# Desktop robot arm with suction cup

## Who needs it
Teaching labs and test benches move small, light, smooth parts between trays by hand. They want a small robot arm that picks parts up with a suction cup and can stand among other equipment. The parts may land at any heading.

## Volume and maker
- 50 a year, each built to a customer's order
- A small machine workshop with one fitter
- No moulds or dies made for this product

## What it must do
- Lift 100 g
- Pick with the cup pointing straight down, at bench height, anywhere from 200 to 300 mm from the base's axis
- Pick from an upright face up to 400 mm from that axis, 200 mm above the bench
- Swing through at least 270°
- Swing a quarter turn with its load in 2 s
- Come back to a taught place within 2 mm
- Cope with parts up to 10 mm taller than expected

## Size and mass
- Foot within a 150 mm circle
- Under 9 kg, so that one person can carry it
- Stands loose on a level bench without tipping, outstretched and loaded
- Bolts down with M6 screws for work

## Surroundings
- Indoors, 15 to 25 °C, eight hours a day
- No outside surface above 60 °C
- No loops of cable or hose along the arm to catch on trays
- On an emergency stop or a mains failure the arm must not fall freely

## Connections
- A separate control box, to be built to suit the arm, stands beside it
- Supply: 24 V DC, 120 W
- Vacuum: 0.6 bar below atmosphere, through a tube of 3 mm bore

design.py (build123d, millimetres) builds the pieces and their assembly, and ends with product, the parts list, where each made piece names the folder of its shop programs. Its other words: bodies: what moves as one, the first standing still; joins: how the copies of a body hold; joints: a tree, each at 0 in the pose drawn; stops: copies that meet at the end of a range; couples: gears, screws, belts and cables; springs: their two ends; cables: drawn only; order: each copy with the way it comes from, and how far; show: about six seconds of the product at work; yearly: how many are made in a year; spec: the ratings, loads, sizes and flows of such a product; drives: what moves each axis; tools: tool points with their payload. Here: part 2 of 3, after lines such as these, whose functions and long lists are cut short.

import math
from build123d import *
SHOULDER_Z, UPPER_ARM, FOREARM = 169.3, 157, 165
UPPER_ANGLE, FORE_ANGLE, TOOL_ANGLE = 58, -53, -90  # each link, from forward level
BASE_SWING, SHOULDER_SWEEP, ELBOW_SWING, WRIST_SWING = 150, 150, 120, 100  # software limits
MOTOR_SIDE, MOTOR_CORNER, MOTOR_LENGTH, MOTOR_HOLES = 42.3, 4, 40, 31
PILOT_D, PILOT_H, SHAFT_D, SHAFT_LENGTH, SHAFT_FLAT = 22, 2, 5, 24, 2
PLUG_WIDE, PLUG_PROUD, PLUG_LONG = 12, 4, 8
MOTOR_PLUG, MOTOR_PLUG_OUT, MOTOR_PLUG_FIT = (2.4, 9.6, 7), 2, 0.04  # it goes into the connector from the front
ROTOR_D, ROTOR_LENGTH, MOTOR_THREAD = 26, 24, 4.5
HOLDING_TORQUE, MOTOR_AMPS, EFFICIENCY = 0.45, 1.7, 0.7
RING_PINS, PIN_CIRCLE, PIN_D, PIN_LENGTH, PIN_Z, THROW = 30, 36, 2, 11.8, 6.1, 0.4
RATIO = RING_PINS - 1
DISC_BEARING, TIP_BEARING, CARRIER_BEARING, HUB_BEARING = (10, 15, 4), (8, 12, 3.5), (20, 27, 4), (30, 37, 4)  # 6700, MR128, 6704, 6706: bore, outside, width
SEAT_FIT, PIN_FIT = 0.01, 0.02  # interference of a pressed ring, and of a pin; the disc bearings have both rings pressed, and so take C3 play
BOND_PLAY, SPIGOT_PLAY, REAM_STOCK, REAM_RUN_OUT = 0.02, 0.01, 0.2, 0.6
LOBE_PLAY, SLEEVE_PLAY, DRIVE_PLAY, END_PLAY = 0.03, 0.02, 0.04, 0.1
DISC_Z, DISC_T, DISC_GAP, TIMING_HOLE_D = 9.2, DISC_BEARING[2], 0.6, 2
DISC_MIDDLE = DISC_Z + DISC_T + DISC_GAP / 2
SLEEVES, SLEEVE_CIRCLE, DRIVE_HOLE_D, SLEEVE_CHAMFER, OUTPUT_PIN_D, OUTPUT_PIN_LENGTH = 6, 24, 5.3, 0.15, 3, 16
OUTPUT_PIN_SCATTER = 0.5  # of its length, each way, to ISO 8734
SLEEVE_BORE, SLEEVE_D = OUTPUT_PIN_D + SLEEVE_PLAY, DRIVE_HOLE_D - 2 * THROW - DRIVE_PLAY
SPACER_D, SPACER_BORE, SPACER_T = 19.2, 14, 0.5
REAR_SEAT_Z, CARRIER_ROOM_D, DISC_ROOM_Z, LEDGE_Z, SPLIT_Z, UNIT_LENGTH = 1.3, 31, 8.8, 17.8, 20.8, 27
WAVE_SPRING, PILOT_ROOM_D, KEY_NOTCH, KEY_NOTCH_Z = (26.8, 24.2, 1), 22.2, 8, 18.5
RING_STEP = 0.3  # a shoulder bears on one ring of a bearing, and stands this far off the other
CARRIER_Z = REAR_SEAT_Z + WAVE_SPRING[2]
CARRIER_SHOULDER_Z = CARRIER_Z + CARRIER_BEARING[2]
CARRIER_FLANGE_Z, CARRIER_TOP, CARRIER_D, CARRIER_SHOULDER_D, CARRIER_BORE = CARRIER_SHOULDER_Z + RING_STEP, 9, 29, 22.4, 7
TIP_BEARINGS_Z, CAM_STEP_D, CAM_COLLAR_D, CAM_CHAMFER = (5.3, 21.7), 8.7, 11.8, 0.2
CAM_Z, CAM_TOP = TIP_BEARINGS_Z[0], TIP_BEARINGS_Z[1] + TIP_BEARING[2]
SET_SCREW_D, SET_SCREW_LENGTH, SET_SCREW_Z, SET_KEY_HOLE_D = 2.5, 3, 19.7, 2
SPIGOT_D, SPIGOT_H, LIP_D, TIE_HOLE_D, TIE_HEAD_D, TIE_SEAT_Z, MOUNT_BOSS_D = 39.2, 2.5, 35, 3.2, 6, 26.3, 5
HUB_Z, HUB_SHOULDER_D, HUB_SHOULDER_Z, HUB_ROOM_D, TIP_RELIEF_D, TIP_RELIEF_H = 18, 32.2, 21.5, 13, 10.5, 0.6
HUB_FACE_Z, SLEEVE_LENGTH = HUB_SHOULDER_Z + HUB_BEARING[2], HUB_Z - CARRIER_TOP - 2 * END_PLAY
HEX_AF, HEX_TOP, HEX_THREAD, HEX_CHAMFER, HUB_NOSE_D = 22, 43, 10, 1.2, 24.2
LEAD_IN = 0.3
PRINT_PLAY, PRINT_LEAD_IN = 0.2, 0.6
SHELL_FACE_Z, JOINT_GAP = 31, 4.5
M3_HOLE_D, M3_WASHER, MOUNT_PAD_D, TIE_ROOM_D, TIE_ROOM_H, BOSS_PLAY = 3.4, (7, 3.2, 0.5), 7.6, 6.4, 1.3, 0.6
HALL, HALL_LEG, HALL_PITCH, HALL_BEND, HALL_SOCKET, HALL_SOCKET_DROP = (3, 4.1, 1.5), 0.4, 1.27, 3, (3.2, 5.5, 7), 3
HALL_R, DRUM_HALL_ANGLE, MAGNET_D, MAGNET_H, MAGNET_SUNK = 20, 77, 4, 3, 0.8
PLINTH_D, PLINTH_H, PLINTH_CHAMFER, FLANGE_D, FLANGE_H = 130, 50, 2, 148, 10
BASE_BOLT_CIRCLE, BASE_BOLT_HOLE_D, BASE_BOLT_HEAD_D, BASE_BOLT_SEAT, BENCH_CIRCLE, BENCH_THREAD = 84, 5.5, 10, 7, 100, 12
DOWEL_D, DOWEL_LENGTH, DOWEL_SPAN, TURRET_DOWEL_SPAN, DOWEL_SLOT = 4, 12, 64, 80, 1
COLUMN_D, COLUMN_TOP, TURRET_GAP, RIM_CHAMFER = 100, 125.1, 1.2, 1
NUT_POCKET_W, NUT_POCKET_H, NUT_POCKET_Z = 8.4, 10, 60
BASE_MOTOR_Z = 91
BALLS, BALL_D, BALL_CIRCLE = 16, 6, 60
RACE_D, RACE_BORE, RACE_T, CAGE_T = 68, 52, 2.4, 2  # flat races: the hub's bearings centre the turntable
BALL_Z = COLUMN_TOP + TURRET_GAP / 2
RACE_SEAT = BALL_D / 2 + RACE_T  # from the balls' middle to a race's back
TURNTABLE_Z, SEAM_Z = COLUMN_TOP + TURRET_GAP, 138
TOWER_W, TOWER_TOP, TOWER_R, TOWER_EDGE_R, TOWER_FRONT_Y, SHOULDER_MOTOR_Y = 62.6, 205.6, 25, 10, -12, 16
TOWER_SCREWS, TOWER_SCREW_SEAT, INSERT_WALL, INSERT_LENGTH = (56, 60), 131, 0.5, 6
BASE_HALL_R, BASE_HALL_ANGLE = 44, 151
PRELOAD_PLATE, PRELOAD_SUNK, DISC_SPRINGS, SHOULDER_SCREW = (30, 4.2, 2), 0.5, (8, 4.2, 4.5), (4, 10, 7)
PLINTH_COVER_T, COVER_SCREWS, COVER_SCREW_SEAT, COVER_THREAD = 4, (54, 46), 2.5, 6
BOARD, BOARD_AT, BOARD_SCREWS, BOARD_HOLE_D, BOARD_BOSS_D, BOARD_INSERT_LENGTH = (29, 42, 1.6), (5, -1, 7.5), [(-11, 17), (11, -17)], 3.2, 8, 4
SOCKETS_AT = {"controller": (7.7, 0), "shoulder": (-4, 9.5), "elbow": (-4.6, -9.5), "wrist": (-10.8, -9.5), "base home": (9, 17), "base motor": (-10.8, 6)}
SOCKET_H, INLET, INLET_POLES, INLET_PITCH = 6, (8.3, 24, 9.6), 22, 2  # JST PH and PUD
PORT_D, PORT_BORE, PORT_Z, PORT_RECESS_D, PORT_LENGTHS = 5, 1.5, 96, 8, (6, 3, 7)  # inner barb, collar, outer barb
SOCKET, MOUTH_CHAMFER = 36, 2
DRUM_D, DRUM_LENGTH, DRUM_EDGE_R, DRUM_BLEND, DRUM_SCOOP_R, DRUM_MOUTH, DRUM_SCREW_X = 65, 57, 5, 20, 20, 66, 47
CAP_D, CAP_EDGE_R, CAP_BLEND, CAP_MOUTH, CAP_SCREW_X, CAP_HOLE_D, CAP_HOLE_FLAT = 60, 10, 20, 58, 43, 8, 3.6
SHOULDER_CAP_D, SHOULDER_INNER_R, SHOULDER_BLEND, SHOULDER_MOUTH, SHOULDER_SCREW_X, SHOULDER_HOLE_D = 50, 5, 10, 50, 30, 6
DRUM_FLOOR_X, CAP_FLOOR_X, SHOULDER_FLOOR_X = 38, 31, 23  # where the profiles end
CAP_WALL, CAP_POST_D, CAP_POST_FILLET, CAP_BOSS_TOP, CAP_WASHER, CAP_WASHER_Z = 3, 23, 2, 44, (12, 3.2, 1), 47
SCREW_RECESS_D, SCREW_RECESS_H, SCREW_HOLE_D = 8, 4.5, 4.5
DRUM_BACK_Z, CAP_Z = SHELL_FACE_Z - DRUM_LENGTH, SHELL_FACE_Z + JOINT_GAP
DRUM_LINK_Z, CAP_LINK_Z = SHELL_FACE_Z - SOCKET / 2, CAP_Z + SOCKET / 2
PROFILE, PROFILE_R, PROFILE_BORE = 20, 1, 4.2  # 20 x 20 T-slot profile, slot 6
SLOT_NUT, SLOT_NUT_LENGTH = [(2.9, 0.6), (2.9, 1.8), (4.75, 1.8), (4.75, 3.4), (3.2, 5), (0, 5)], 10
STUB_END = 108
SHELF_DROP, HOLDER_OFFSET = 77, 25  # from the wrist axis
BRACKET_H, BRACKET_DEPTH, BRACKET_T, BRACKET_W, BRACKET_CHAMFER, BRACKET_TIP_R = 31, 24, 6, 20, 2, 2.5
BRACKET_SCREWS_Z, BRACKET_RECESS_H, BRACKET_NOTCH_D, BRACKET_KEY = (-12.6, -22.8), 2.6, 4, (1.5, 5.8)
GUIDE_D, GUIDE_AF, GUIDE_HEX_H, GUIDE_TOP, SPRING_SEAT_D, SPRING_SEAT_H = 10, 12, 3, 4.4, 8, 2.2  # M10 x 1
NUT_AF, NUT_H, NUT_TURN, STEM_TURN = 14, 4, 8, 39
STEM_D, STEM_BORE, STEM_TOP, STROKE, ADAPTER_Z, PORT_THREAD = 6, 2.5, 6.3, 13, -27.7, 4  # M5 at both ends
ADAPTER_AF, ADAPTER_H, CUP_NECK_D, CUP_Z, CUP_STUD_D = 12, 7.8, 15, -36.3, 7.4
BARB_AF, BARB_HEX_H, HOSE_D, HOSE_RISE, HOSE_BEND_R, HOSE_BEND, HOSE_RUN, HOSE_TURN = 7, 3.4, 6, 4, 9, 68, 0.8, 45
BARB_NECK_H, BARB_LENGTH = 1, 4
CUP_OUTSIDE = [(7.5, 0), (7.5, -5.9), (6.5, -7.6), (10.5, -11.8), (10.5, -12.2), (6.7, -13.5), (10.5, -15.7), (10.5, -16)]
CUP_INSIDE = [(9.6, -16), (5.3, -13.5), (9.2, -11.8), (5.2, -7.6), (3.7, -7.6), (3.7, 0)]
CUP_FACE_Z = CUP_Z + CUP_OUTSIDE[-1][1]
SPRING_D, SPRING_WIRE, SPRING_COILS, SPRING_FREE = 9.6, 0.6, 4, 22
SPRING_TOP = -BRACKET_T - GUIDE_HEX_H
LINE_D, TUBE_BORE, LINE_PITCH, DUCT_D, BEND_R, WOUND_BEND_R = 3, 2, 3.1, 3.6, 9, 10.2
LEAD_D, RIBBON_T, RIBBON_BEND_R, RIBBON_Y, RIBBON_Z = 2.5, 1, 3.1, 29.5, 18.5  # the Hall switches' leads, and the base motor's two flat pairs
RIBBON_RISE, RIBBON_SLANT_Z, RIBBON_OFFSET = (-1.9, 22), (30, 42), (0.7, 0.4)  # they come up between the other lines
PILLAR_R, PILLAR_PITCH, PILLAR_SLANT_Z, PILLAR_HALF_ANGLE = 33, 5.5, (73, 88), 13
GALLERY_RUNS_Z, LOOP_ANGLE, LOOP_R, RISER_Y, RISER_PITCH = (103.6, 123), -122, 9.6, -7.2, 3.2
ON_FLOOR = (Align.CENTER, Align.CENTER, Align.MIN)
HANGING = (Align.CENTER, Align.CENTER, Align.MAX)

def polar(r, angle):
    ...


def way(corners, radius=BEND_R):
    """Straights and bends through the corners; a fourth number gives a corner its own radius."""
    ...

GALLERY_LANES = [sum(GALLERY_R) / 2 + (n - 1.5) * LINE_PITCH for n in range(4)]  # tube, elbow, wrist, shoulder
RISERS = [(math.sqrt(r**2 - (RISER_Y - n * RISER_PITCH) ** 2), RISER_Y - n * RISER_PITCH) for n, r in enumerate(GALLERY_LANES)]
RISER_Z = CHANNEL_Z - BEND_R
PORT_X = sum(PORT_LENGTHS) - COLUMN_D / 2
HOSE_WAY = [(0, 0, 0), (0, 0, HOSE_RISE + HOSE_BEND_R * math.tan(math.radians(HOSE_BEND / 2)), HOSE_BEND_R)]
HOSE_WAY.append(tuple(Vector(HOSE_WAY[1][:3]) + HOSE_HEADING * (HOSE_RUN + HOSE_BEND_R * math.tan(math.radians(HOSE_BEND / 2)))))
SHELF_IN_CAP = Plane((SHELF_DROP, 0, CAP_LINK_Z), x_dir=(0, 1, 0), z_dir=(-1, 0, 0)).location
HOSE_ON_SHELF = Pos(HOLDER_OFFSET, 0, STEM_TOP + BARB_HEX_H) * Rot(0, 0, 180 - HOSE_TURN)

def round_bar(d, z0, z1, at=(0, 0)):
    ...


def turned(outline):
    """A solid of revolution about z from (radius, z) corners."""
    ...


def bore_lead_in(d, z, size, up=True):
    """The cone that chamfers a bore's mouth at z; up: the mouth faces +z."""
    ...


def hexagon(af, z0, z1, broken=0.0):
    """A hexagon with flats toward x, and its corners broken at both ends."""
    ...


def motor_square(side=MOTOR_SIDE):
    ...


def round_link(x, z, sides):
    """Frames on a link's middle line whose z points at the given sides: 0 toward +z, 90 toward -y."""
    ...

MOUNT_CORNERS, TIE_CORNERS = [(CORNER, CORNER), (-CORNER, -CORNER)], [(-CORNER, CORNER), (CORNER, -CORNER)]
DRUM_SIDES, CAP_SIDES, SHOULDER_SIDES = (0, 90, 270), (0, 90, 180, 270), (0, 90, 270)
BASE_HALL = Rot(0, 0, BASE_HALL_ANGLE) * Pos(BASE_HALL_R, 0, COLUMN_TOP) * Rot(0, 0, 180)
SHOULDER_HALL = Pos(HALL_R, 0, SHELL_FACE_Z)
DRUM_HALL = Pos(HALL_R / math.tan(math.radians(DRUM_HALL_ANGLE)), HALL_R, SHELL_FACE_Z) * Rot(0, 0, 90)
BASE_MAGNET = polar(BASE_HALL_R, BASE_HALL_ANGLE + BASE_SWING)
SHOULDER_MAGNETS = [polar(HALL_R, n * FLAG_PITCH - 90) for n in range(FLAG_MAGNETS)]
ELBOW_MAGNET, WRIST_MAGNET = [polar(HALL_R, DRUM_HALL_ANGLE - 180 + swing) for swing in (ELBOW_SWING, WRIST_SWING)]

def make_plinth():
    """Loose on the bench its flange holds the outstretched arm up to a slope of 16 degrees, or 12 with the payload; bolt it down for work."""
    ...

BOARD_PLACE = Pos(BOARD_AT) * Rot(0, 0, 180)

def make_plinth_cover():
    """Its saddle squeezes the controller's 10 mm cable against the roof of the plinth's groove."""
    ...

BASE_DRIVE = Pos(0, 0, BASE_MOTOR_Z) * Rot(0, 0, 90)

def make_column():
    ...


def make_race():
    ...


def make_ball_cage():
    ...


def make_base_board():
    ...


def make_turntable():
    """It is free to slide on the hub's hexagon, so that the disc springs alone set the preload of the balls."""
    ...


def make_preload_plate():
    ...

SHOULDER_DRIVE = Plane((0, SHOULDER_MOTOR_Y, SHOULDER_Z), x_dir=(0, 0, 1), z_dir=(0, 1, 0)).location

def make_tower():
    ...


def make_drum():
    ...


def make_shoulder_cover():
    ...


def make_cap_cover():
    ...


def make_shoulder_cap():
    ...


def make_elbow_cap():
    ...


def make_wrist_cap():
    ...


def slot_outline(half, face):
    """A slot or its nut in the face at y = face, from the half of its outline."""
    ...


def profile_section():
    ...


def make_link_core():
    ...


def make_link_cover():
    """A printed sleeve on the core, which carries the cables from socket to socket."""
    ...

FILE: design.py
def make_tool_stub():
    with BuildPart() as stub:
        extrude(profile_section(), STUB_END - CAP_FLOOR_X)
    return stub.part


def make_bracket():
    x0, x1, c = PROFILE / 2, PROFILE / 2 + BRACKET_T, BRACKET_CHAMFER
    tip = x0 + BRACKET_DEPTH
    with BuildPart() as bracket:
        with BuildSketch(Plane.XZ):
            Polygon((x0, 0), (x0, -BRACKET_H), (x1 - c, -BRACKET_H), (x1, c - BRACKET_H), (x1, -BRACKET_T - c), (x1 + c, -BRACKET_T), (tip, -BRACKET_T), (tip, 0), align=None)
        extrude(amount=BRACKET_W / 2, both=True)
        fillet(bracket.edges().filter_by(Axis.Z).group_by(Axis.X)[-1], BRACKET_TIP_R)
        with BuildSketch():
            SlotCenterPoint((tip, 0), (HOLDER_OFFSET, 0), GUIDE_D + 2 * PRINT_PLAY)
        extrude(amount=-BRACKET_T, mode=Mode.SUBTRACT)
        with Locations((x0, 0, 0)):
            Box(*BRACKET_KEY, BRACKET_T, align=(Align.MAX, Align.CENTER, Align.MAX))  # key in the stub's slot
        with Locations(*[Pos(x1, 0, z) * Rot(0, 90, 0) for z in BRACKET_SCREWS_Z]):
            CounterBoreHole(SCREW_HOLE_D / 2, SCREW_RECESS_D / 2, BRACKET_RECESS_H)
        with Locations(Pos(x1, 0, -BRACKET_H) * Rot(0, 90, 0)):
            Hole(BRACKET_NOTCH_D / 2)
    return bracket.part


# ---- Reducer
# Hub, output pins and carrier ring are pressed into one cage round the discs. It runs in a bearing on either side of them,
# 19 apart, which a wave spring preloads, and it carries the eccentric in two more; the motor only turns that.
# Each reducer is half filled, with 1.2 g of lithium EP grease, NLGI 1; its sealed bearings keep that in.


def make_pin_housing():
    """The ring pins lie half in its wall, and are free to turn there."""
    with BuildPart() as housing:
        extrude(motor_square(), SPLIT_Z)
        with Locations((0, 0, SPLIT_Z)):
            Hole(PILOT_ROOM_D / 2)  # the motor's pilot is free in it, so that the eccentric centres the motor
            Hole(CARRIER_BEARING[1] / 2, SPLIT_Z - REAR_SEAT_Z)
            Hole(CARRIER_ROOM_D / 2, SPLIT_Z - CARRIER_SHOULDER_Z)
            Hole(PIN_CIRCLE / 2, SPLIT_Z - DISC_ROOM_Z)
            Hole(SPIGOT_D / 2, SPLIT_Z - LEDGE_Z)
            with PolarLocations(PIN_CIRCLE / 2, RING_PINS):
                Hole(PIN_D / 2, SPLIT_Z - PIN_Z)
                Hole((PIN_D - REAM_STOCK) / 2, SPLIT_Z - PIN_Z + REAM_RUN_OUT)
            with GridLocations(MOTOR_HOLES, MOTOR_HOLES, 2, 2):
                Hole(TIE_HOLE_D / 2)
            Box(MOTOR_SIDE, KEY_NOTCH, SPLIT_Z - KEY_NOTCH_Z, align=(Align.MAX, Align.CENTER, Align.MAX), mode=Mode.SUBTRACT)  # the set screws' key passes here
        add([bore_lead_in(SPIGOT_D, SPLIT_Z, LEAD_IN), bore_lead_in(CARRIER_BEARING[1], CARRIER_SHOULDER_Z, LEAD_IN), bore_lead_in(PILOT_ROOM_D, 0, LEAD_IN, up=False)], mode=Mode.SUBTRACT)
    return housing.part


def make_bearing_housing():
    """Its two bosses take the drive's torque into the shell, and the mount screws are tightened on them, not on the nylon."""
    seat, boss = HUB_BEARING[1] + BOND_PLAY, (MOUNT_BOSS_D - SPIGOT_PLAY) / 2
    with BuildPart() as housing:
        with BuildSketch(Plane.XY.offset(SPLIT_Z)):
            add(motor_square())
        extrude(amount=UNIT_LENGTH - SPLIT_Z)
        chamfer(housing.faces().sort_by(Axis.Z)[-1].edges(), LEAD_IN)
        with Locations(*MOUNT_CORNERS):
            add(turned([(0, UNIT_LENGTH), (boss, UNIT_LENGTH), (boss, SHELL_FACE_Z - LEAD_IN), (boss - LEAD_IN, SHELL_FACE_Z), (0, SHELL_FACE_Z)]))
        add(round_bar(SPIGOT_D - SPIGOT_PLAY, SPLIT_Z - SPIGOT_H, SPLIT_Z))
        add([round_bar(seat, LEDGE_Z, HUB_FACE_Z), bore_lead_in(seat, SPLIT_Z - SPIGOT_H, LEAD_IN, up=False)], mode=Mode.SUBTRACT)
        with Locations((0, 0, UNIT_LENGTH)):
            Hole(LIP_D / 2)
            with Locations(*MOUNT_CORNERS):
                Hole(TIE_HOLE_D / 2)
            with Locations(*TIE_CORNERS):
                CounterBoreHole(TIE_HOLE_D / 2, TIE_HEAD_D / 2, UNIT_LENGTH - TIE_SEAT_Z)
    return housing.part


CAM_STEPS_Z = (CAM_Z + TIP_BEARING[2] + END_PLAY, TIP_BEARINGS_Z[1])
THROWS = [(THROW, DISC_Z, DISC_MIDDLE - DISC_GAP / 2), (-THROW, CAM_STEPS_Z[1] - RING_STEP, DISC_MIDDLE + DISC_GAP / 2)]  # offset, free end, collar
SET_SCREWS = [(180, SHAFT_FLAT), (90, SHAFT_D / 2)]  # direction and where the tip bears: one on the flat, one beside it


def make_eccentric():
    """Its steps lie between the tip bearings, which so set the discs' height; its collar stops the disc bearings."""
    r = (DISC_BEARING[0] + SEAT_FIT) / 2
    with BuildPart() as cam:
        add(round_bar(TIP_BEARING[0], CAM_Z, CAM_TOP))
        chamfer(cam.edges().filter_by(GeomType.CIRCLE), CAM_CHAMFER)
        add(round_bar(CAM_STEP_D, *CAM_STEPS_Z))
        for x, end, collar in THROWS:
            add(Pos(x, 0, 0) * turned([(0, end), (r - CAM_CHAMFER, end), (r, end + math.copysign(CAM_CHAMFER, x)), (r, collar), (0, collar)]))
        with Locations((0, 0, DISC_MIDDLE)):
            Cylinder(CAM_COLLAR_D / 2, DISC_GAP)
        Hole(SHAFT_D / 2)
        add(bore_lead_in(SHAFT_D, CAM_Z, LEAD_IN, up=False), mode=Mode.SUBTRACT)
        with Locations(*[Pos(0, 0, SET_SCREW_Z) * Rot(0, 0, angle) * Rot(0, 90, 0) for angle, _ in SET_SCREWS]):
            Cylinder(SET_SCREW_D / 2, CAM_COLLAR_D, align=ON_FLOOR, mode=Mode.SUBTRACT)
    return cam.part


def cycloid(t, inset):
    """The path of a ring pin's centre round the disc at t radians, moved inward by inset."""
    r, n = PIN_CIRCLE / 2, RING_PINS
    nx, ny = r * math.cos(t) - THROW * n * math.cos(n * t), r * math.sin(t) - THROW * n * math.sin(n * t)
    k = inset / math.hypot(nx, ny)
    return r * math.cos(t) - THROW * math.cos(n * t) - k * nx, r * math.sin(t) - THROW * math.sin(n * t) - k * ny


def make_cycloid_disc():
    """The two discs of a drive go in back to back, with their small timing holes in line."""
    pitch, steps = 2 * math.pi / RATIO, 24
    with BuildPart() as disc:
        with BuildSketch():
            with BuildLine():
                for lobe in range(RATIO):
                    turns = [pitch * (lobe + (1 - math.cos(math.pi * k / steps)) / 2) for k in range(steps + 1)]
                    Spline(*[cycloid(t, PIN_D / 2 + LOBE_PLAY) for t in turns])
            make_face()
            Circle((DISC_BEARING[1] - SEAT_FIT) / 2, mode=Mode.SUBTRACT)
            with PolarLocations(SLEEVE_CIRCLE / 2, SLEEVES):
                Circle(DRIVE_HOLE_D / 2, mode=Mode.SUBTRACT)
            with Locations((0, SLEEVE_CIRCLE / 2)):
                Circle(TIMING_HOLE_D / 2, mode=Mode.SUBTRACT)
        extrude(amount=DISC_T)
        add(bore_lead_in(DISC_BEARING[1] - SEAT_FIT, 0, LEAD_IN, up=False), mode=Mode.SUBTRACT)
    return disc.part


def make_disc_spacer():
    with BuildPart() as spacer:
        Cylinder(SPACER_D / 2, SPACER_T, align=ON_FLOOR)
        Hole(SPACER_BORE / 2)
    return spacer.part


def make_carrier_ring():
    """It is pressed onto the output pins until the ram meets a stop tube round the hub, which leaves eccentric and sleeves their end play."""
    r, shoulder, flange = (CARRIER_BEARING[0] + SEAT_FIT) / 2, CARRIER_SHOULDER_D / 2, CARRIER_D / 2
    with BuildPart() as ring:
        add(turned([(0, CARRIER_Z), (r - LEAD_IN, CARRIER_Z), (r, CARRIER_Z + LEAD_IN), (r, CARRIER_SHOULDER_Z), (shoulder, CARRIER_SHOULDER_Z), (shoulder, CARRIER_FLANGE_Z), (flange, CARRIER_FLANGE_Z), (flange, CARRIER_TOP), (0, CARRIER_TOP)]))
        with Locations((0, 0, CARRIER_TOP)):
            CounterBoreHole(CARRIER_BORE / 2, (TIP_BEARING[1] - SEAT_FIT) / 2, CARRIER_TOP - CAM_Z)
            Hole(TIP_RELIEF_D / 2, CARRIER_TOP - CAM_Z + TIP_RELIEF_H)
            with PolarLocations(SLEEVE_CIRCLE / 2, SLEEVES):
                Hole((OUTPUT_PIN_D - PIN_FIT) / 2)
        add(bore_lead_in(TIP_BEARING[1] - SEAT_FIT, CARRIER_TOP, LEAD_IN), mode=Mode.SUBTRACT)
    return ring.part


def make_output_sleeve():
    """It turns on its pin, and so rolls in the discs' holes."""
    with BuildPart() as sleeve:
        Cylinder(SLEEVE_D / 2, SLEEVE_LENGTH, align=ON_FLOOR)
        chamfer(sleeve.edges().filter_by(GeomType.CIRCLE), SLEEVE_CHAMFER)
        Hole(SLEEVE_BORE / 2)
    return sleeve.part


OUTPUT_PIN_DEPTH, SET_KEY_ANGLE = CARRIER_FLANGE_Z + OUTPUT_PIN_LENGTH + OUTPUT_PIN_SCATTER - HUB_Z, 180 / SLEEVES


def make_hub():
    """Its skirt keeps the ring pins in their seats. The output pins are pressed to one height under a setting sleeve; their holes take the longest."""
    r, shoulder, skirt, skirt_top = (HUB_BEARING[0] + SEAT_FIT) / 2, HUB_SHOULDER_D / 2, PIN_CIRCLE / 2, HUB_SHOULDER_Z - RING_STEP
    with BuildPart() as hub:
        add(turned([(0, HUB_Z), (skirt, HUB_Z), (skirt, skirt_top), (shoulder, skirt_top), (shoulder, HUB_SHOULDER_Z), (r, HUB_SHOULDER_Z), (r, HUB_FACE_Z - LEAD_IN), (r - LEAD_IN, HUB_FACE_Z), (0, HUB_FACE_Z)]))
        nose = turned([(0, HUB_FACE_Z), (HUB_NOSE_D / 2, HUB_FACE_Z), (HUB_NOSE_D / 2, HEX_TOP - HEX_CHAMFER), (HUB_NOSE_D / 2 - HEX_CHAMFER, HEX_TOP), (0, HEX_TOP)])
        add(hexagon(HEX_AF, HUB_FACE_Z, HEX_TOP) & nose)
        with Locations(Pos(0, 0, HUB_Z) * Rot(180, 0, 0)):
            Hole(HUB_ROOM_D / 2, TIP_BEARINGS_Z[1] - HUB_Z)
            Hole((TIP_BEARING[1] - SEAT_FIT) / 2, CAM_TOP - HUB_Z)
            Hole(TIP_RELIEF_D / 2, CAM_TOP + TIP_RELIEF_H - HUB_Z)
            with PolarLocations(SLEEVE_CIRCLE / 2, SLEEVES):
                Hole((OUTPUT_PIN_D - PIN_FIT) / 2, OUTPUT_PIN_DEPTH)
                Hole((OUTPUT_PIN_D - REAM_STOCK) / 2, OUTPUT_PIN_DEPTH + REAM_RUN_OUT)
        add(bore_lead_in(TIP_BEARING[1] - SEAT_FIT, TIP_BEARINGS_Z[1], LEAD_IN, up=False), mode=Mode.SUBTRACT)
        with Locations(Pos(0, 0, SET_SCREW_Z) * Rot(0, 0, SET_KEY_ANGLE) * Rot(0, 90, 0)):  # for the set screws' key
            Cylinder(SET_KEY_HOLE_D / 2, PIN_CIRCLE, align=ON_FLOOR, mode=Mode.SUBTRACT)
        with Locations((0, 0, HEX_TOP)):
            Hole(3 / 2, HEX_THREAD)
            Hole(2.5 / 2, HEX_THREAD + 2)
    return hub.part


# ---- Bought parts

PLUG_X, PLUG_Z = (MOTOR_SIDE + PLUG_PROUD) / 2, PLUG_LONG + MOTOR_PLUG_OUT - MOTOR_LENGTH


def make_motor_plug(tight=MOTOR_PLUG_FIT):
    """A rib on one broad face, off its middle, keys it."""
    with BuildPart() as plug:
        with Locations((PLUG_X, 0, PLUG_Z)):
            Box(MOTOR_PLUG[0] + tight, MOTOR_PLUG[1] + tight, MOTOR_PLUG[2], align=HANGING)
            with Locations((MOTOR_PLUG[0] / 2, MOTOR_PLUG[1] / 4)):
                Box(0.8, 1, MOTOR_PLUG[2], align=HANGING)
    return plug.part


def make_motor():
    with BuildPart() as motor:
        extrude(motor_square(), -MOTOR_LENGTH)
        add(round_bar(PILOT_D - 0.04, 0, PILOT_H))
        with Locations((MOTOR_SIDE / 2, 0, -MOTOR_LENGTH)):
            Box(PLUG_PROUD, PLUG_WIDE, PLUG_LONG, align=(Align.MIN, Align.CENTER, Align.MIN))
        add(make_motor_plug(tight=0), mode=Mode.SUBTRACT)
        with GridLocations(MOTOR_HOLES, MOTOR_HOLES, 2, 2):
            Hole(3 / 2)
        add(round_bar(SHAFT_D + 0.06, 3 - MOTOR_LENGTH, PILOT_H), mode=Mode.SUBTRACT)
        add(round_bar(ROTOR_D + 0.4, -(MOTOR_LENGTH + ROTOR_LENGTH) / 2 - 0.1, -(MOTOR_LENGTH - ROTOR_LENGTH) / 2 + 0.1), mode=Mode.SUBTRACT)
    return motor.part


def make_rotor():
    with BuildPart() as rotor:
        add(round_bar(SHAFT_D, 3.5 - MOTOR_LENGTH, SHAFT_LENGTH))
        chamfer(rotor.edges().sort_by(Axis.Z)[-1], LEAD_IN)
        add(round_bar(ROTOR_D, -(MOTOR_LENGTH + ROTOR_LENGTH) / 2, -(MOTOR_LENGTH - ROTOR_LENGTH) / 2))
        with Locations((-SHAFT_FLAT, 0, SHAFT_LENGTH)):
            Box(SHAFT_D, SHAFT_D, 15, align=(Align.MAX, Align.CENTER, Align.MAX), mode=Mode.SUBTRACT)
    return rotor.part


def make_inner_ring(bore, outside, width):
    with BuildPart() as ring:
        Cylinder(bore / 2 + (outside - bore) * 0.16, width, align=ON_FLOOR)
        Hole(bore / 2)
    return ring.part


def make_outer_ring(bore, outside, width):
    seal, land = bore / 2 + (outside - bore) * 0.16 + 0.03, outside / 2 - (outside - bore) * 0.16
    with BuildPart() as ring:
        add(turned([(seal, 0.2), (land, 0.2), (land, 0), (outside / 2, 0), (outside / 2, width), (land, width), (land, width - 0.2), (seal, width - 0.2)]))
    return ring.part


def screw(d, length, head, key):
    """head: its (radius, z) outline from the shank outward and up."""
    top = head[-1][1]
    with BuildPart() as part:
        add(turned([(0, -length), (d * 0.38, -length), (d / 2, d * 0.12 - length), *head, (0, top)]))
        add(hexagon(key, top - key * 0.55, top), mode=Mode.SUBTRACT)
    return part.part


def make_cap_screw(d, length):
    """ISO 4762."""
    head, key = {3: (5.5, 2.5), 4: (7, 3), 5: (8.5, 4)}[d]
    return screw(d, length, [(d / 2, 0), (head / 2, 0), (head / 2, d * 0.9), (head * 0.45, d)], key)


def make_button_screw(d, length):
    """ISO 7380."""
    r, high, key = {3: (2.85, 1.65, 2), 4: (3.8, 2.2, 2.5)}[d]
    return screw(d, length, [(d / 2, 0), (r, 0), (r, high * 0.15), (r * 0.84, high * 0.58), (r * 0.45, high)], key)


def make_shoulder_screw():
    """Its origin is the face of its shoulder."""
    d, length, head = SHOULDER_SCREW
    return screw(3, 7, [(3 / 2, 0), (d / 2, 0), (d / 2, length), (head / 2, length), (head / 2, length + 2.7), (head * 0.45, length + 3)], 2)


def make_set_screw():
    """ISO 4026."""
    return screw(SET_SCREW_D, SET_SCREW_LENGTH, [(SET_SCREW_D / 2, 0)], 1.3)


def make_pin(d, length):
    with BuildPart() as pin:
        Cylinder(d / 2, length, align=ON_FLOOR)
        chamfer(pin.edges().filter_by(GeomType.CIRCLE), d / 10)
    return pin.part


def make_bush(d, bore, height):
    with BuildPart() as bush:
        Cylinder(d / 2, height, align=ON_FLOOR)
        Hole(bore / 2)
    return bush.part


def make_insert(d, length):
    with BuildPart() as insert:
        Cylinder(d / 2 + INSERT_WALL, length, align=HANGING)
        Hole(d / 2)
    return insert.part


def make_nut(d, af, height):
    with BuildPart() as nut:
        add(hexagon(af, 0, height, height / 6), rotation=(0, 0, 30))
        Hole(d / 2)
    return nut.part


def make_lock_nut():
    """ISO 7040, M5."""
    with BuildPart() as nut:
        add(make_nut(5, 8, 4.7))
        add(turned([(2.5, 4.7), (3.75, 4.7), (3.2, 6.2), (2.5, 6.2)]))
    return nut.part


def make_slot_nut():
    """Its origin is the middle of the profile, and z points out of its slot."""
    with BuildPart() as nut:
        with BuildSketch(Plane.YZ):
            Polygon(*slot_outline(SLOT_NUT, PROFILE / 2), align=None)
        extrude(amount=SLOT_NUT_LENGTH / 2, both=True)
        Hole(4 / 2)
    return nut.part


def make_ball():
    with BuildPart() as ball:
        Sphere(BALL_D / 2)
    return ball.part


def make_hall_switch():
    with BuildPart() as switch:
        Box(*HALL, align=HANGING)
        with GridLocations(0, HALL_PITCH, 1, 3):
            with Locations((HALL_BEND, 0, (HALL_LEG - HALL[2]) / 2)):
                Box(HALL_BEND, HALL_LEG, HALL_LEG, align=(Align.MAX, Align.CENTER, Align.MAX))
                Box(HALL_LEG, HALL_LEG, HALL_SOCKET_DROP + 1, align=HANGING)
    return switch.part


HALL_MOUTH = (HALL_BEND, 0, -HALL_SOCKET_DROP - HALL_SOCKET[2])


def make_hall_socket():
    with BuildPart() as socket:
        with Locations(HALL_MOUTH):
            Box(*HALL_SOCKET, align=ON_FLOOR)
            Box(HALL_SOCKET[0] - 1, HALL_SOCKET[1] - 1, HALL_SOCKET[2] / 2, align=ON_FLOOR, mode=Mode.SUBTRACT)
            Box(HALL_SOCKET[0], 1, HALL_SOCKET[2] / 2, align=(Align.MIN, Align.CENTER, Align.MIN), mode=Mode.SUBTRACT)  # keyway
        add(make_hall_switch(), mode=Mode.SUBTRACT)
    return socket.part


def make_controller_socket():
    with BuildPart() as socket:
        Box(*INLET, align=ON_FLOOR)
        with Locations((0, 0, INLET[2])):
            Box(INLET[0] - 2.4, INLET[1] - 1.6, INLET[2] - 2, align=HANGING, mode=Mode.SUBTRACT)
            with Locations((INLET[0] / 2, 0)):  # window of the plug's latch, which keys it
                Box(3, 8, 4, align=HANGING, mode=Mode.SUBTRACT)
        with GridLocations(INLET_PITCH, INLET_PITCH, 2, INLET_POLES // 2):
            Box(0.5, 0.5, INLET[2] - 3, align=ON_FLOOR)
    return socket.part


def make_vacuum_port():
    inner, collar, outer = PORT_LENGTHS
    r, front = TUBE_BORE / 2, inner + collar
    with BuildPart() as port:
        add(turned([(0, 0), (r - 0.1, 0), (r + 0.2, inner / 2), (r, inner / 2), (r, inner), (PORT_D / 2, inner), (PORT_D / 2, front), (1.5, front), (1.5, front + outer / 2), (1.8, front + outer / 2), (1.3, front + outer), (0, front + outer)]))
        Hole(PORT_BORE / 2)
    return port.part


def make_holder_guide():
    with BuildPart() as guide:
        add(hexagon(GUIDE_AF, SPRING_TOP, -BRACKET_T))
        add(round_bar(GUIDE_D, -BRACKET_T, GUIDE_TOP))
        add(round_bar(SPRING_SEAT_D, SPRING_TOP - SPRING_SEAT_H, SPRING_TOP))
        Hole((STEM_D + 0.06) / 2)
    return guide.part


def make_holder_stem():
    collar, r = SPRING_TOP - SPRING_SEAT_H - STROKE, SPRING_SEAT_D / 2
    with BuildPart() as stem:
        add(turned([(0, ADAPTER_Z - PORT_THREAD), (2.5, ADAPTER_Z - PORT_THREAD), (2.5, ADAPTER_Z), (r, ADAPTER_Z), (r, collar), (STEM_D / 2, collar), (STEM_D / 2, GUIDE_TOP), (r, GUIDE_TOP), (r, STEM_TOP), (0, STEM_TOP)]))
        with Locations((0, 0, STEM_TOP)):
            CounterBoreHole(STEM_BORE / 2, 5 / 2, PORT_THREAD + 1)
    return stem.part


def make_hose_barb():
    """The tube goes over its barb, and the elbow over its neck."""
    foot, r = STEM_TOP + BARB_HEX_H, TUBE_BORE / 2
    neck, tip = foot + BARB_NECK_H, foot + BARB_NECK_H + BARB_LENGTH
    with BuildPart() as barb:
        add(hexagon(BARB_AF, STEM_TOP, foot))
        add(round_bar(5, STEM_TOP - PORT_THREAD, STEM_TOP))
        add(turned([(0, foot), (LINE_D / 2, foot), (LINE_D / 2, neck), (r, neck), (r, (neck + tip) / 2), (r + 0.25, (neck + tip) / 2), (r - 0.1, tip), (0, tip)]))
        Hole(PORT_BORE / 2)
    return barb.part

def make_hose_elbow():
    """A guard that keeps the tube from kinking; its bore is drawn as it is stretched over the tube."""
    path = Wire(way(HOSE_WAY))
    with BuildPart() as hose:
        with BuildSketch():
            Circle(HOSE_D / 2)
            Circle(LINE_D / 2, mode=Mode.SUBTRACT)
        sweep(path=path)
    return hose.part


def make_cup_adapter():
    r, end = CUP_STUD_D / 2, CUP_Z + CUP_INSIDE[-2][1]
    with BuildPart() as adapter:
        add(hexagon(ADAPTER_AF, ADAPTER_Z - ADAPTER_H, ADAPTER_Z, 0.9))
        add(round_bar(CUP_NECK_D - 0.4, CUP_Z, ADAPTER_Z - ADAPTER_H))
        add(turned([(0, CUP_Z), (r, CUP_Z), (r, end), (r + 0.7, end), (r, end - 1.2), (0, end - 1.2)]))
        with Locations((0, 0, ADAPTER_Z)):
            CounterBoreHole(STEM_BORE / 2, 5 / 2, PORT_THREAD + 1)
    return adapter.part


def make_suction_cup():
    with BuildPart() as cup:
        add(turned([(r, CUP_Z + z) for r, z in CUP_OUTSIDE + CUP_INSIDE]))
    return cup.part


def make_spring():
    return make_bush(SPRING_D, SPRING_D - 2 * SPRING_WIRE, SPRING_TOP - ADAPTER_Z)


# ---- Places


def pitch_frame(at, angle):
    """A drive's frame at the elbow or wrist: its output points to -y, its x rises at angle."""
    x, z = polar(1, angle)
    return Plane(at, x_dir=(x, 0, z), z_dir=(0, -1, 0)).location


def along(start, length, angle, y):
    x, z = polar(length, angle)
    return start[0] + x, y, start[2] + z


ELBOW = along((0, 0, SHOULDER_Z), UPPER_ARM, UPPER_ANGLE, SHOULDER_MOTOR_Y + CAP_LINK_Z + DRUM_LINK_Z)
WRIST = along(ELBOW, FOREARM, FORE_ANGLE, ELBOW[1] - CAP_LINK_Z + DRUM_LINK_Z)
ELBOW_DRUM, WRIST_DRUM = pitch_frame(ELBOW, UPPER_ANGLE + 180), pitch_frame(WRIST, FORE_ANGLE + 180)
DRIVES = [BASE_DRIVE, SHOULDER_DRIVE, pitch_frame(ELBOW, UPPER_ANGLE), WRIST_DRUM]
OUTPUT_ANGLES = [-90, 90 - UPPER_ANGLE, FORE_ANGLE - UPPER_ANGLE, TOOL_ANGLE - FORE_ANGLE - 180]
OUTPUTS = [drive * Rot(0, 0, angle) for drive, angle in zip(DRIVES, OUTPUT_ANGLES)]
ROTORS = [drive * Rot(0, 0, -RATIO * angle) for drive, angle in zip(DRIVES, OUTPUT_ANGLES)]
SHOULDER_CAP, ELBOW_CAP, WRIST_CAP = OUTPUTS[1:]
# the front disc is the rear one turned over, on the opposite throw
DISCS = [
    rotor * Pos(side * THROW, 0, DISC_MIDDLE) * Rot(0, 0, RING_PINS * angle) * Rot(0, 90 - 90 * side, 0) * Pos(0, 0, DISC_Z - DISC_MIDDLE)
    for rotor, angle in zip(ROTORS, OUTPUT_ANGLES)
    for side in (1, -1)
]
SHELF = WRIST_CAP * SHELF_IN_CAP
HOLDER = SHELF * Pos(HOLDER_OFFSET, 0, 0)
STEM = HOLDER * Rot(0, 0, STEM_TURN)
LENGTHWISE = Rot(0, 90, 0)
SOCKETS = [
    *[SHOULDER_CAP * place for place in round_link(SHOULDER_SCREW_X, CAP_LINK_Z, SHOULDER_SIDES)],
    *[ELBOW_DRUM * place for place in round_link(DRUM_SCREW_X, DRUM_LINK_Z, DRUM_SIDES)],
    *[ELBOW_CAP * place for place in round_link(CAP_SCREW_X, CAP_LINK_Z, CAP_SIDES)],
    *[WRIST_DRUM * place for place in round_link(DRUM_SCREW_X, DRUM_LINK_Z, DRUM_SIDES)],
    *[WRIST_CAP * place for place in round_link(CAP_SCREW_X, CAP_LINK_Z, CAP_SIDES)],
]
BRACKET_SCREWS = [SHELF * Pos(0, 0, z) * Rot(0, 90, 0) for z in BRACKET_SCREWS_Z]
HALLS = [BASE_HALL, SHOULDER_DRIVE * SHOULDER_HALL, ELBOW_DRUM * DRUM_HALL, WRIST_DRUM * DRUM_HALL]
CAP_MAGNETS = [SHOULDER_MAGNETS, [ELBOW_MAGNET], [WRIST_MAGNET]]
MAGNETS = [Pos(*BASE_MAGNET, TURNTABLE_Z), *[cap * Pos(*at, CAP_Z + MAGNET_SUNK) for cap, row in zip(OUTPUTS[1:], CAP_MAGNETS) for at in row]]
PRELOAD_Z = SEAM_Z - PRELOAD_SUNK
UPSIDE_DOWN = Rot(180, 0, 0)

if __name__ == "__main__":
    motor, rotor, motor_plug, pin_housing, bearing_housing = make_motor(), make_rotor(), make_motor_plug(), make_pin_housing(), make_bearing_housing()
    eccentric, disc, spacer, carrier, sleeve, hub = make_eccentric(), make_cycloid_disc(), make_disc_spacer(), make_carrier_ring(), make_output_sleeve(), make_hub()
    disc_inner, tip_inner, carrier_inner, hub_inner = [make_inner_ring(*size) for size in (DISC_BEARING, TIP_BEARING, CARRIER_BEARING, HUB_BEARING)]
    disc_outer, tip_outer, carrier_outer, hub_outer = [make_outer_ring(*size) for size in (DISC_BEARING, TIP_BEARING, CARRIER_BEARING, HUB_BEARING)]
    drum, core, link_cover, cover, race, ball = make_drum(), make_link_core(), make_link_cover(), make_cap_cover(), make_race(), make_ball()
    ring_pin, output_pin, dowel, magnet = make_pin(PIN_D, PIN_LENGTH), make_pin(OUTPUT_PIN_D, OUTPUT_PIN_LENGTH), make_pin(DOWEL_D, DOWEL_LENGTH), make_pin(MAGNET_D, MAGNET_H)
    set_screw, tie_screw, mount_screw = make_set_screw(), make_button_screw(3, 30), make_button_screw(3, 35)
    board_screw, cover_screw, bracket_screw = make_button_screw(3, 6), make_button_screw(3, 6), make_button_screw(4, 8)
    cap_screw, socket_screw, tower_screw, base_screw = make_cap_screw(3, 12), make_cap_screw(4, 8), make_cap_screw(4, 12), make_cap_screw(5, 60)
    washer, cap_washer, wave_spring, base_nut, slot_nut = make_bush(*M3_WASHER), make_bush(*CAP_WASHER), make_bush(*WAVE_SPRING), make_lock_nut(), make_slot_nut()
    insert, board_insert, hall, hall_socket = make_insert(4, INSERT_LENGTH), make_insert(3, BOARD_INSERT_LENGTH), make_hall_switch(), make_hall_socket()
    on_sleeve_circle, on_base_circle = PolarLocations(SLEEVE_CIRCLE / 2, SLEEVES).locations, PolarLocations(BASE_BOLT_CIRCLE / 2, 4).locations
    on_tower_screws, on_cover_screws = GridLocations(*TOWER_SCREWS, 2, 2).locations, GridLocations(*COVER_SCREWS, 2, 2).locations

    assembly = Compound(children=[
        Location() * make_plinth(),  # Plinth-1
        Location() * make_column(),  # Column-1
        *[place * Pos(0, 0, BASE_BOLT_SEAT) * UPSIDE_DOWN * base_screw for place in on_base_circle],  # Base screw
        *[place * Pos(0, 0, NUT_POCKET_Z) * base_nut for place in on_base_circle],  # Base nut
        *[Pos(side * span / 2, 0, z - DOWEL_LENGTH / 2) * dowel for span, z in ((DOWEL_SPAN, PLINTH_H), (TURRET_DOWEL_SPAN, SEAM_Z)) for side in (-1, 1)],  # Dowel
        Location() * make_plinth_cover(),  # Plinth cover-1
        *[place * Pos(0, 0, COVER_SCREW_SEAT) * UPSIDE_DOWN * cover_screw for place in on_cover_screws],  # Cover screw
        BOARD_PLACE * make_base_board(),  # Base board-1
        BOARD_PLACE * Pos(*SOCKETS_AT["controller"], BOARD[2]) * make_controller_socket(),  # Controller socket-1
        *[BOARD_PLACE * Pos(at) * board_insert for at in BOARD_SCREWS],  # Board insert
        *[BOARD_PLACE * Pos(*at, BOARD[2]) * board_screw for at in BOARD_SCREWS],  # Board screw
        Pos(PORT_X, 0, PORT_Z) * Rot(0, -90, 0) * make_vacuum_port(),  # Vacuum port-1
        *[Pos(0, 0, BALL_Z) * side * Pos(0, 0, -RACE_SEAT) * race for side in (Location(), UPSIDE_DOWN)],  # Race
        Pos(0, 0, BALL_Z - RACE_SEAT + RACE_T) * make_ball_cage(),  # Ball cage-1
        *[place * Pos(0, 0, BALL_Z) * ball for place in PolarLocations(BALL_CIRCLE / 2, BALLS, 180 / BALLS).locations],  # Ball
        Location() * make_turntable(),  # Turntable-1
        Pos(0, 0, PRELOAD_Z) * make_preload_plate(),  # Preload plate-1
        Pos(0, 0, PRELOAD_Z + PRELOAD_PLATE[2]) * make_bush(*DISC_SPRINGS),  # Disc springs-1
        Pos(0, 0, BASE_MOTOR_Z + HEX_TOP) * make_shoulder_screw(),  # Turntable screw-1
        Location() * make_tower(),  # Tower-1
        *[place * Pos(0, 0, SEAM_Z) * UPSIDE_DOWN * insert for place in on_tower_screws],  # Insert
        *[place * Pos(0, 0, TOWER_SCREW_SEAT) * UPSIDE_DOWN * tower_screw for place in on_tower_screws],  # Tower screw
        SHOULDER_CAP * make_shoulder_cap(),  # Shoulder cap-1
        ELBOW_CAP * make_elbow_cap(),  # Elbow cap-1
        WRIST_CAP * make_wrist_cap(),  # Wrist cap-1
        SHOULDER_CAP * make_shoulder_cover(),  # Shoulder cover-1
        *[cap * cover for cap in (ELBOW_CAP, WRIST_CAP)],  # Cap cover
        *[cap * Pos(0, 0, CAP_WASHER_Z) * cap_washer for cap in OUTPUTS[1:]],  # Cap washer
        *[cap * Pos(0, 0, CAP_WASHER_Z + CAP_WASHER[2]) * cap_screw for cap in OUTPUTS[1:]],  # Cap screw
        *[place * drum for place in (ELBOW_DRUM, WRIST_DRUM)],  # Drum
        *[place * Pos(DRUM_FLOOR_X, 0, DRUM_LINK_Z) * LENGTHWISE * core for place in (ELBOW_DRUM, WRIST_DRUM)],  # Link core
        *[place * Pos(DRUM_MOUTH, 0, DRUM_LINK_Z) * LENGTHWISE * link_cover for place in (ELBOW_DRUM, WRIST_DRUM)],  # Link cover
        WRIST_CAP * Pos(CAP_FLOOR_X, 0, CAP_LINK_Z) * LENGTHWISE * make_tool_stub(),  # Tool stub-1
        *[place * Pos(0, 0, SOCKET / 2 - SCREW_RECESS_H) * socket_screw for place in SOCKETS],  # Socket screw
        *[place * slot_nut for place in SOCKETS + BRACKET_SCREWS],  # Slot nut
        SHELF * make_bracket(),  # Bracket-1
        *[place * Pos(0, 0, PROFILE / 2 + BRACKET_T - BRACKET_RECESS_H) * bracket_screw for place in BRACKET_SCREWS],  # Bracket screw
        HOLDER * make_holder_guide(),  # Holder guide-1
        HOLDER * Rot(0, 0, NUT_TURN + 30) * make_nut(GUIDE_D, NUT_AF, NUT_H),  # Holder nut-1
        STEM * make_holder_stem(),  # Holder stem-1
        HOLDER * Pos(0, 0, ADAPTER_Z) * make_spring(),  # Spring-1
        STEM * make_cup_adapter(),  # Cup adapter-1
        STEM * make_suction_cup(),  # Suction cup-1
        STEM * make_hose_barb(),  # Hose barb-1
        SHELF * HOSE_ON_SHELF * make_hose_elbow(),  # Hose elbow-1
        *[place * hall for place in HALLS],  # Hall switch
        *[place * hall_socket for place in HALLS],  # Hall socket
        *[place * magnet for place in MAGNETS],  # Magnet
        *[drive * motor for drive in DRIVES],  # Motor
        *[place * rotor for place in ROTORS],  # Rotor
        *[drive * motor_plug for drive in DRIVES],  # Motor plug
        *[drive * pin_housing for drive in DRIVES],  # Pin housing
        *[drive * bearing_housing for drive in DRIVES],  # Bearing housing
        *[drive * place * Pos(0, 0, PIN_Z) * ring_pin for drive in DRIVES for place in PolarLocations(PIN_CIRCLE / 2, RING_PINS).locations],  # Ring pin
        *[drive * Pos(*corner, TIE_SEAT_Z) * tie_screw for drive in DRIVES for corner in TIE_CORNERS],  # Tie screw
        *[drive * Pos(*corner, SHELL_FACE_Z) * washer for drive in DRIVES for corner in MOUNT_CORNERS],  # Washer
        *[drive * Pos(*corner, SHELL_FACE_Z + M3_WASHER[2]) * mount_screw for drive in DRIVES for corner in MOUNT_CORNERS],  # Mount screw
        *[place * eccentric for place in ROTORS],  # Eccentric
        *[place * Rot(0, 0, angle) * Pos(tip + SET_SCREW_LENGTH, 0, SET_SCREW_Z) * Rot(0, 90, 0) * set_screw for place in ROTORS for angle, tip in SET_SCREWS],  # Set screw
        *[place * disc for place in DISCS],  # Cycloid disc
        *[place * disc_inner for place in DISCS],  # Disc bearing inner
        *[place * disc_outer for place in DISCS],  # Disc bearing outer
        *[output * Pos(0, 0, DISC_MIDDLE - SPACER_T / 2) * spacer for output in OUTPUTS],  # Disc spacer
        *[output * carrier for output in OUTPUTS],  # Carrier ring
        *[output * place * Pos(0, 0, CARRIER_FLANGE_Z) * output_pin for output in OUTPUTS for place in on_sleeve_circle],  # Output pin
        *[output * place * Pos(0, 0, CARRIER_TOP + END_PLAY) * sleeve for output in OUTPUTS for place in on_sleeve_circle],  # Output sleeve
        *[output * hub for output in OUTPUTS],  # Hub
        *[output * Pos(0, 0, z) * tip_inner for output in OUTPUTS for z in TIP_BEARINGS_Z],  # Tip bearing inner
        *[output * Pos(0, 0, z) * tip_outer for output in OUTPUTS for z in TIP_BEARINGS_Z],  # Tip bearing outer
        *[output * Pos(0, 0, CARRIER_Z) * carrier_inner for output in OUTPUTS],  # Carrier bearing inner
        *[output * Pos(0, 0, CARRIER_Z) * carrier_outer for output in OUTPUTS],  # Carrier bearing outer
        *[drive * Pos(0, 0, REAR_SEAT_Z) * wave_spring for drive in DRIVES],  # Wave spring
        *[output * Pos(0, 0, HUB_SHOULDER_Z) * hub_inner for output in OUTPUTS],  # Hub bearing inner
        *[output * Pos(0, 0, HUB_SHOULDER_Z) * hub_outer for output in OUTPUTS],  # Hub bearing outer
    ])


# ---- The product

AXES = ["base", "shoulder", "elbow", "wrist"]
LINKS = ["foot", "turret", "upper arm", "forearm", "tool"]
UP, DOWN = [0, 0, 1], [0, 0, -1]


def named(piece, *numbers):
    return [f"{piece}-{n}" for n in numbers]


def of_drive(k, *pieces):
    """The copies of these pieces in drive k, which counts from 0 at the base."""
    each = {"Ring pin": RING_PINS, "Output pin": SLEEVES, "Output sleeve": SLEEVES}
    each |= dict.fromkeys(["Tie screw", "Mount screw", "Washer", "Set screw", "Cycloid disc", "Disc bearing inner", "Disc bearing outer", "Tip bearing inner", "Tip bearing outer"], 2)
    return [f"{piece}-{k * each.get(piece, 1) + n + 1}" for piece in pieces for n in range(each.get(piece, 1))]


def point(frame, *at):
    return [round(v, 3) for v in (frame * Pos(*at)).position]


def heading(frame, *toward):
    return [round(v, 6) for v in (frame * Pos(*toward)).position - frame.position]


def put(copies, frame, toward, travel):
    return {"put": copies, "from": heading(frame, *toward), "travel": travel}


def magnets_of(k):
    counts = [1, *map(len, CAP_MAGNETS)]
    return named("Magnet", *range(sum(counts[:k]) + 1, sum(counts[:k + 1]) + 1))


def fixed_side(k):
    return of_drive(k, "Motor", "Motor plug", "Pin housing", "Bearing housing", "Ring pin", "Wave spring", "Tie screw", "Mount screw", "Washer", "Carrier bearing outer", "Hub bearing outer", "Hall switch", "Hall socket")


def output_side(k):
    return of_drive(k, "Hub", "Carrier ring", "Output pin", "Output sleeve", "Disc spacer", "Carrier bearing inner", "Hub bearing inner", "Tip bearing outer") + magnets_of(k)


def bearings_of(k, place):
    return [list(rings) for rings in zip(of_drive(k, f"{place} bearing inner"), of_drive(k, f"{place} bearing outer"))]


def socket_fixings(first, last):
    return named("Socket screw", *range(first, last + 1)) + named("Slot nut", *range(first, last + 1))


def gear_steps(k):
    """The gears are stacked in plain view on the hub, whose pins guide each piece, and greased."""
    axis, name, discs, disc_bearings, tips = DRIVES[k], AXES[k], of_drive(k, "Cycloid disc"), bearings_of(k, "Disc"), bearings_of(k, "Tip")
    return {"group": f"{name} gears", "steps": [
        {"put": of_drive(k, "Hub")},
        put(bearings_of(k, "Hub")[0], axis, UP, 30),
        put(tips[1], axis, DOWN, 15),
        put(of_drive(k, "Output pin"), axis, DOWN, 10),
        {"group": f"{name} discs", "steps": [
            {"put": of_drive(k, "Eccentric")},
            {"group": f"{name} rear disc", "steps": [{"put": [discs[0]]}, put(disc_bearings[0], axis, DOWN, 10)]},
            put([f"@{name} rear disc"], axis, DOWN, 15),
            put(of_drive(k, "Disc spacer"), axis, UP, 20),
            {"group": f"{name} front disc", "steps": [{"put": [discs[1]]}, put(disc_bearings[1], axis, UP, 10)]},
            put([f"@{name} front disc"], axis, UP, 20),
            *[put([copy], ROTORS[k], (*polar(1, angle), 0), 10) for copy, (angle, _) in zip(of_drive(k, "Set screw"), SET_SCREWS)],
        ]},
        put([f"@{name} discs"], axis, DOWN, 25),
        put(of_drive(k, "Output sleeve"), axis, DOWN, 20),
        {"group": f"{name} carrier", "steps": [{"put": of_drive(k, "Carrier ring")}, put(tips[0], axis, UP, 10), put(bearings_of(k, "Carrier")[0], axis, DOWN, 10)]},
        put([f"@{name} carrier"], axis, DOWN, 10),
    ]}


def drive_steps(k):
    """A drive is built aside on its motor, and run in before it goes into its shell."""
    axis = DRIVES[k]
    return {"group": f"{AXES[k]} drive", "steps": [
        {"put": of_drive(k, "Motor", "Rotor")},
        put(of_drive(k, "Pin housing"), axis, UP, 30),
        put(of_drive(k, "Wave spring"), axis, UP, 30),
        put(of_drive(k, "Ring pin"), axis, UP, 30),
        gear_steps(k),
        put([f"@{AXES[k]} gears"], axis, UP, 30),
        put(of_drive(k, "Bearing housing"), axis, UP, 35),
        put(of_drive(k, "Tie screw"), axis, UP, 50),
        put(of_drive(k, "Motor plug"), axis, UP, 10),
    ]}


def shell_steps(k):
    """The Hall switch goes in first, while its socket is in reach; the drive follows from behind, and is screwed from the front."""
    return [
        {"group": f"{AXES[k]} switch", "steps": [{"put": of_drive(k, "Hall switch")}, put(of_drive(k, "Hall socket"), HALLS[k], DOWN, 5)]},
        put([f"@{AXES[k]} switch"], HALLS[k], UP, 20),
        drive_steps(k),
        put([f"@{AXES[k]} drive"], DRIVES[k], DOWN, 100),
        put(of_drive(k, "Washer"), DRIVES[k], UP, 15),
        put(of_drive(k, "Mount screw"), DRIVES[k], UP, 50),
    ]


def cap_steps(k, cover):
    """Cap k is screwed to its hub, its cables are coiled on it, and its cover is snapped on."""
    return [put([f"Cap washer-{k}"], OUTPUTS[k], (-1, 0, 0), 40), put([f"Cap screw-{k}"], OUTPUTS[k], UP, 40), put([cover], OUTPUTS[k], UP, 35)]


def socket_steps(first, last):
    return [put([f"Socket screw-{n}"], SOCKETS[n - 1], UP, 20) for n in range(first, last + 1)]


def link_steps(k, cap, first, middle, last):
    """Link k, from the cap on drive k to the drum of the next."""
    line, drum = OUTPUTS[k], f"{AXES[k + 1]} drum"
    return [
        {"group": LINKS[k + 1], "steps": [
            {"put": [f"Link core-{k}"]},
            put([f"Link cover-{k}"], line, (1, 0, 0), 80),
            put(named("Slot nut", *range(first, middle + 1)), line, (-1, 0, 0), 25),
            put(named("Slot nut", *range(middle + 1, last + 1)), line, (1, 0, 0), 25),
            put([cap], line, (-1, 0, 0), 35),
            put(magnets_of(k), line, DOWN, 20),
            {"group": drum, "steps": [{"put": [f"Drum-{k}"]}, *shell_steps(k + 1)]},
            put([f"@{drum}"], line, (1, 0, 0), 35),
            *socket_steps(first, last),
        ]},
        put([f"@{LINKS[k + 1]}"], line, UP, 25),
    ]


def upright(reach, height, swing, press=0):
    """Joint values that hold the cup plumb, reach from the base axis and height above the table."""
    x, z = reach - HOLDER_OFFSET, height + SHELF_DROP - CUP_FACE_Z - press - SHOULDER_Z
    bend = math.acos((x * x + z * z - UPPER_ARM**2 - FOREARM**2) / (2 * UPPER_ARM * FOREARM))
    upper = math.degrees(math.atan2(z, x) + math.atan2(FOREARM * math.sin(bend), UPPER_ARM + FOREARM * math.cos(bend)))
    shoulder, forearm = upper - UPPER_ANGLE, upper - math.degrees(bend) - FORE_ANGLE
    return {"base": swing, "shoulder": round(shoulder, 2), "elbow": round(forearm - shoulder, 2), "wrist": round(-forearm, 2), "stem": press}


def running_torque(amps):
    """At a joint. A microstepped motor turns with 0.707 of its holding torque, and has no overload."""
    return round(HOLDING_TORQUE / math.sqrt(2) * amps / MOTOR_AMPS * RATIO * EFFICIENCY, 1)


def thread(male, d, pitch, z0, z1, at=(0, 0)):
    return {"male": male, "d": d, "pitch": pitch, "from": [*at, z0], "to": [*at, z1]}


YELLOW, WHITE, BRIGHT = "#fafa3c plastic", "#f2f2ee plastic", "chrome"
STEPPER = "stepper motor NEMA 17 x 40, bipolar, 1.8 deg, 1.7 A, 0.45 N m"
COMPENSATOR = "vacuum cup level compensator M10x1, stroke 13"
AXIS_WAYS = [UP, [0, -1, 0], [0, -1, 0], [0, -1, 0]]
RANGES = [
    [-BASE_SWING, BASE_SWING],
    [-UPPER_ANGLE, SHOULDER_SWEEP - UPPER_ANGLE],
    [UPPER_ANGLE - FORE_ANGLE + side * ELBOW_SWING for side in (-1, 1)],
    [FORE_ANGLE - TOOL_ANGLE + side * WRIST_SWING for side in (-1, 1)],
]
SPEEDS = [60, 45, 60, 90]
DISC_SIDES = list(enumerate(("rear", "front")))
PRESSED = [("Disc bearing inner", "Eccentric"), ("Hub bearing inner", "Hub"), ("Carrier bearing inner", "Carrier ring"), ("Output pin", "Hub"), ("Output pin", "Carrier ring")]


def spots(edges, step):
    """Points and headings along a way: at each bend, halfway round a long one, and at most step apart."""
    counts = [math.ceil(edge.length / (12 if edge.geom_type == GeomType.CIRCLE else step)) for edge in edges]
    places = [(edge, n / count) for edge, count in zip(edges, counts) if edge.length > 1 for n in range(count)] + [(edges[-1], 1)]
    return [(edge @ t, edge % t) for edge, t in places]


def run(body, frame, corners, radius=BEND_R):
    """A line along a way."""
    return [[body, point(frame, *at), heading(frame, *toward)] for at, toward in spots(way(corners, radius), 40)]


def wound(bodies, frame, corners, radius=WOUND_BEND_R):
    """A line round the frame's z, through (radius, angle, z) corners; the bodies share it evenly."""
    mean = sum(corner[0] for corner in corners) / len(corners)
    flat = spots(way([(r, math.radians(angle) * mean, z) for r, angle, z in corners], radius), mean * 0.6)
    turns = [(frame * Rot(0, 0, math.degrees(at.Y / mean)), at, toward) for at, toward in flat]
    return [[bodies[n * len(bodies) // len(turns)], point(turn, at.X, 0, at.Z), heading(turn, *Vector(toward.X, toward.Y * at.X / mean, toward.Z).normalized())] for n, (turn, at, toward) in enumerate(turns)]


def cable(d, finish, *runs):
    through = [spot for part in runs for spot in part]
    return {"d": d, "finish": finish, "through": [spot for spot, last in zip(through, [None, *through]) if not last or math.dist(spot[1], last[1]) > 0.5]}


def direction(x, y):
    return math.degrees(math.atan2(y, x))


def gallery(n, *entry):
    """Line n from its entry, along the gallery's floor, back under the turntable, and up through it."""
    r, (low, high), riser = GALLERY_LANES[n], GALLERY_RUNS_Z, direction(*RISERS[n])
    return [
        *wound(["foot"], Location(), [*entry, (r, LOOP_ANGLE, low), (r, LOOP_ANGLE, high), (r, LOOP_ANGLE + 30, high)], LOOP_R),
        *wound(["turret"], Location(), [(r, riser - 30, high), (r, riser, high), (r, riser, RISER_Z + 0.01)], LOOP_R),
    ]


def socket_top(socket):
    return point(BOARD_PLACE, *SOCKETS_AT[socket], BOARD[2] + SOCKET_H)


def from_board(socket, r):
    """A line from its socket, under the roof of the plinth's room, and up the pillar to the radius r; then its bend into the gallery."""
    x, y, z = socket_top(socket)
    angle = 90 + (["wrist", "elbow", "shoulder", "base home"].index(socket) - 1.5) * PILLAR_PITCH
    inner, outer, roof, bend = polar(PILLAR_R, angle), polar(r, angle), z + BEND_R + 0.1, GALLERY_RUNS_Z[0] - LOOP_R - 0.1
    rise = run("foot", Location(), [(x, y, z), (x, y, roof), (*inner, roof), (*inner, PILLAR_SLANT_Z[0]), (*outer, PILLAR_SLANT_Z[1]), (*outer, bend)])
    return rise, [(r, angle, bend), (r, angle, GALLERY_RUNS_Z[0])]


def to_turret(n, socket):
    rise, bend = from_board(socket, GALLERY_LANES[n])
    return rise + gallery(n, *bend)


def to_base_switch():
    r = BASE_HALL_R - HALL_BEND
    rise, bend = from_board("base home", r)
    return rise + wound(["foot"], Location(), [*bend, (r, BASE_HALL_ANGLE, GALLERY_RUNS_Z[0]), (r, BASE_HALL_ANGLE, COLUMN_TOP + HALL_MOUTH[2])], LOOP_R)


def to_base_motor(side):
    """A flat pair passes under the other lines, and doubles over into the motor's plug."""
    (x, y, z), plug = socket_top("base motor"), BASE_MOTOR_Z + PLUG_Z
    between, over = (socket_top("elbow")[0] + socket_top("wrist")[0]) / 2, plug + RIBBON_BEND_R + 0.1
    corners = [(x, y, z), (x, y, RIBBON_Z), (between, 2, RIBBON_Z), (between, 16, RIBBON_Z), (*RIBBON_RISE, RIBBON_Z), (*RIBBON_RISE, RIBBON_SLANT_Z[0])]
    return run("foot", Pos(Vector(RIBBON_OFFSET) * side), [*corners, (0, RIBBON_Y, RIBBON_SLANT_Z[1]), (0, RIBBON_Y, over), (0, PLUG_X, over), (0, PLUG_X, plug)], RIBBON_BEND_R)
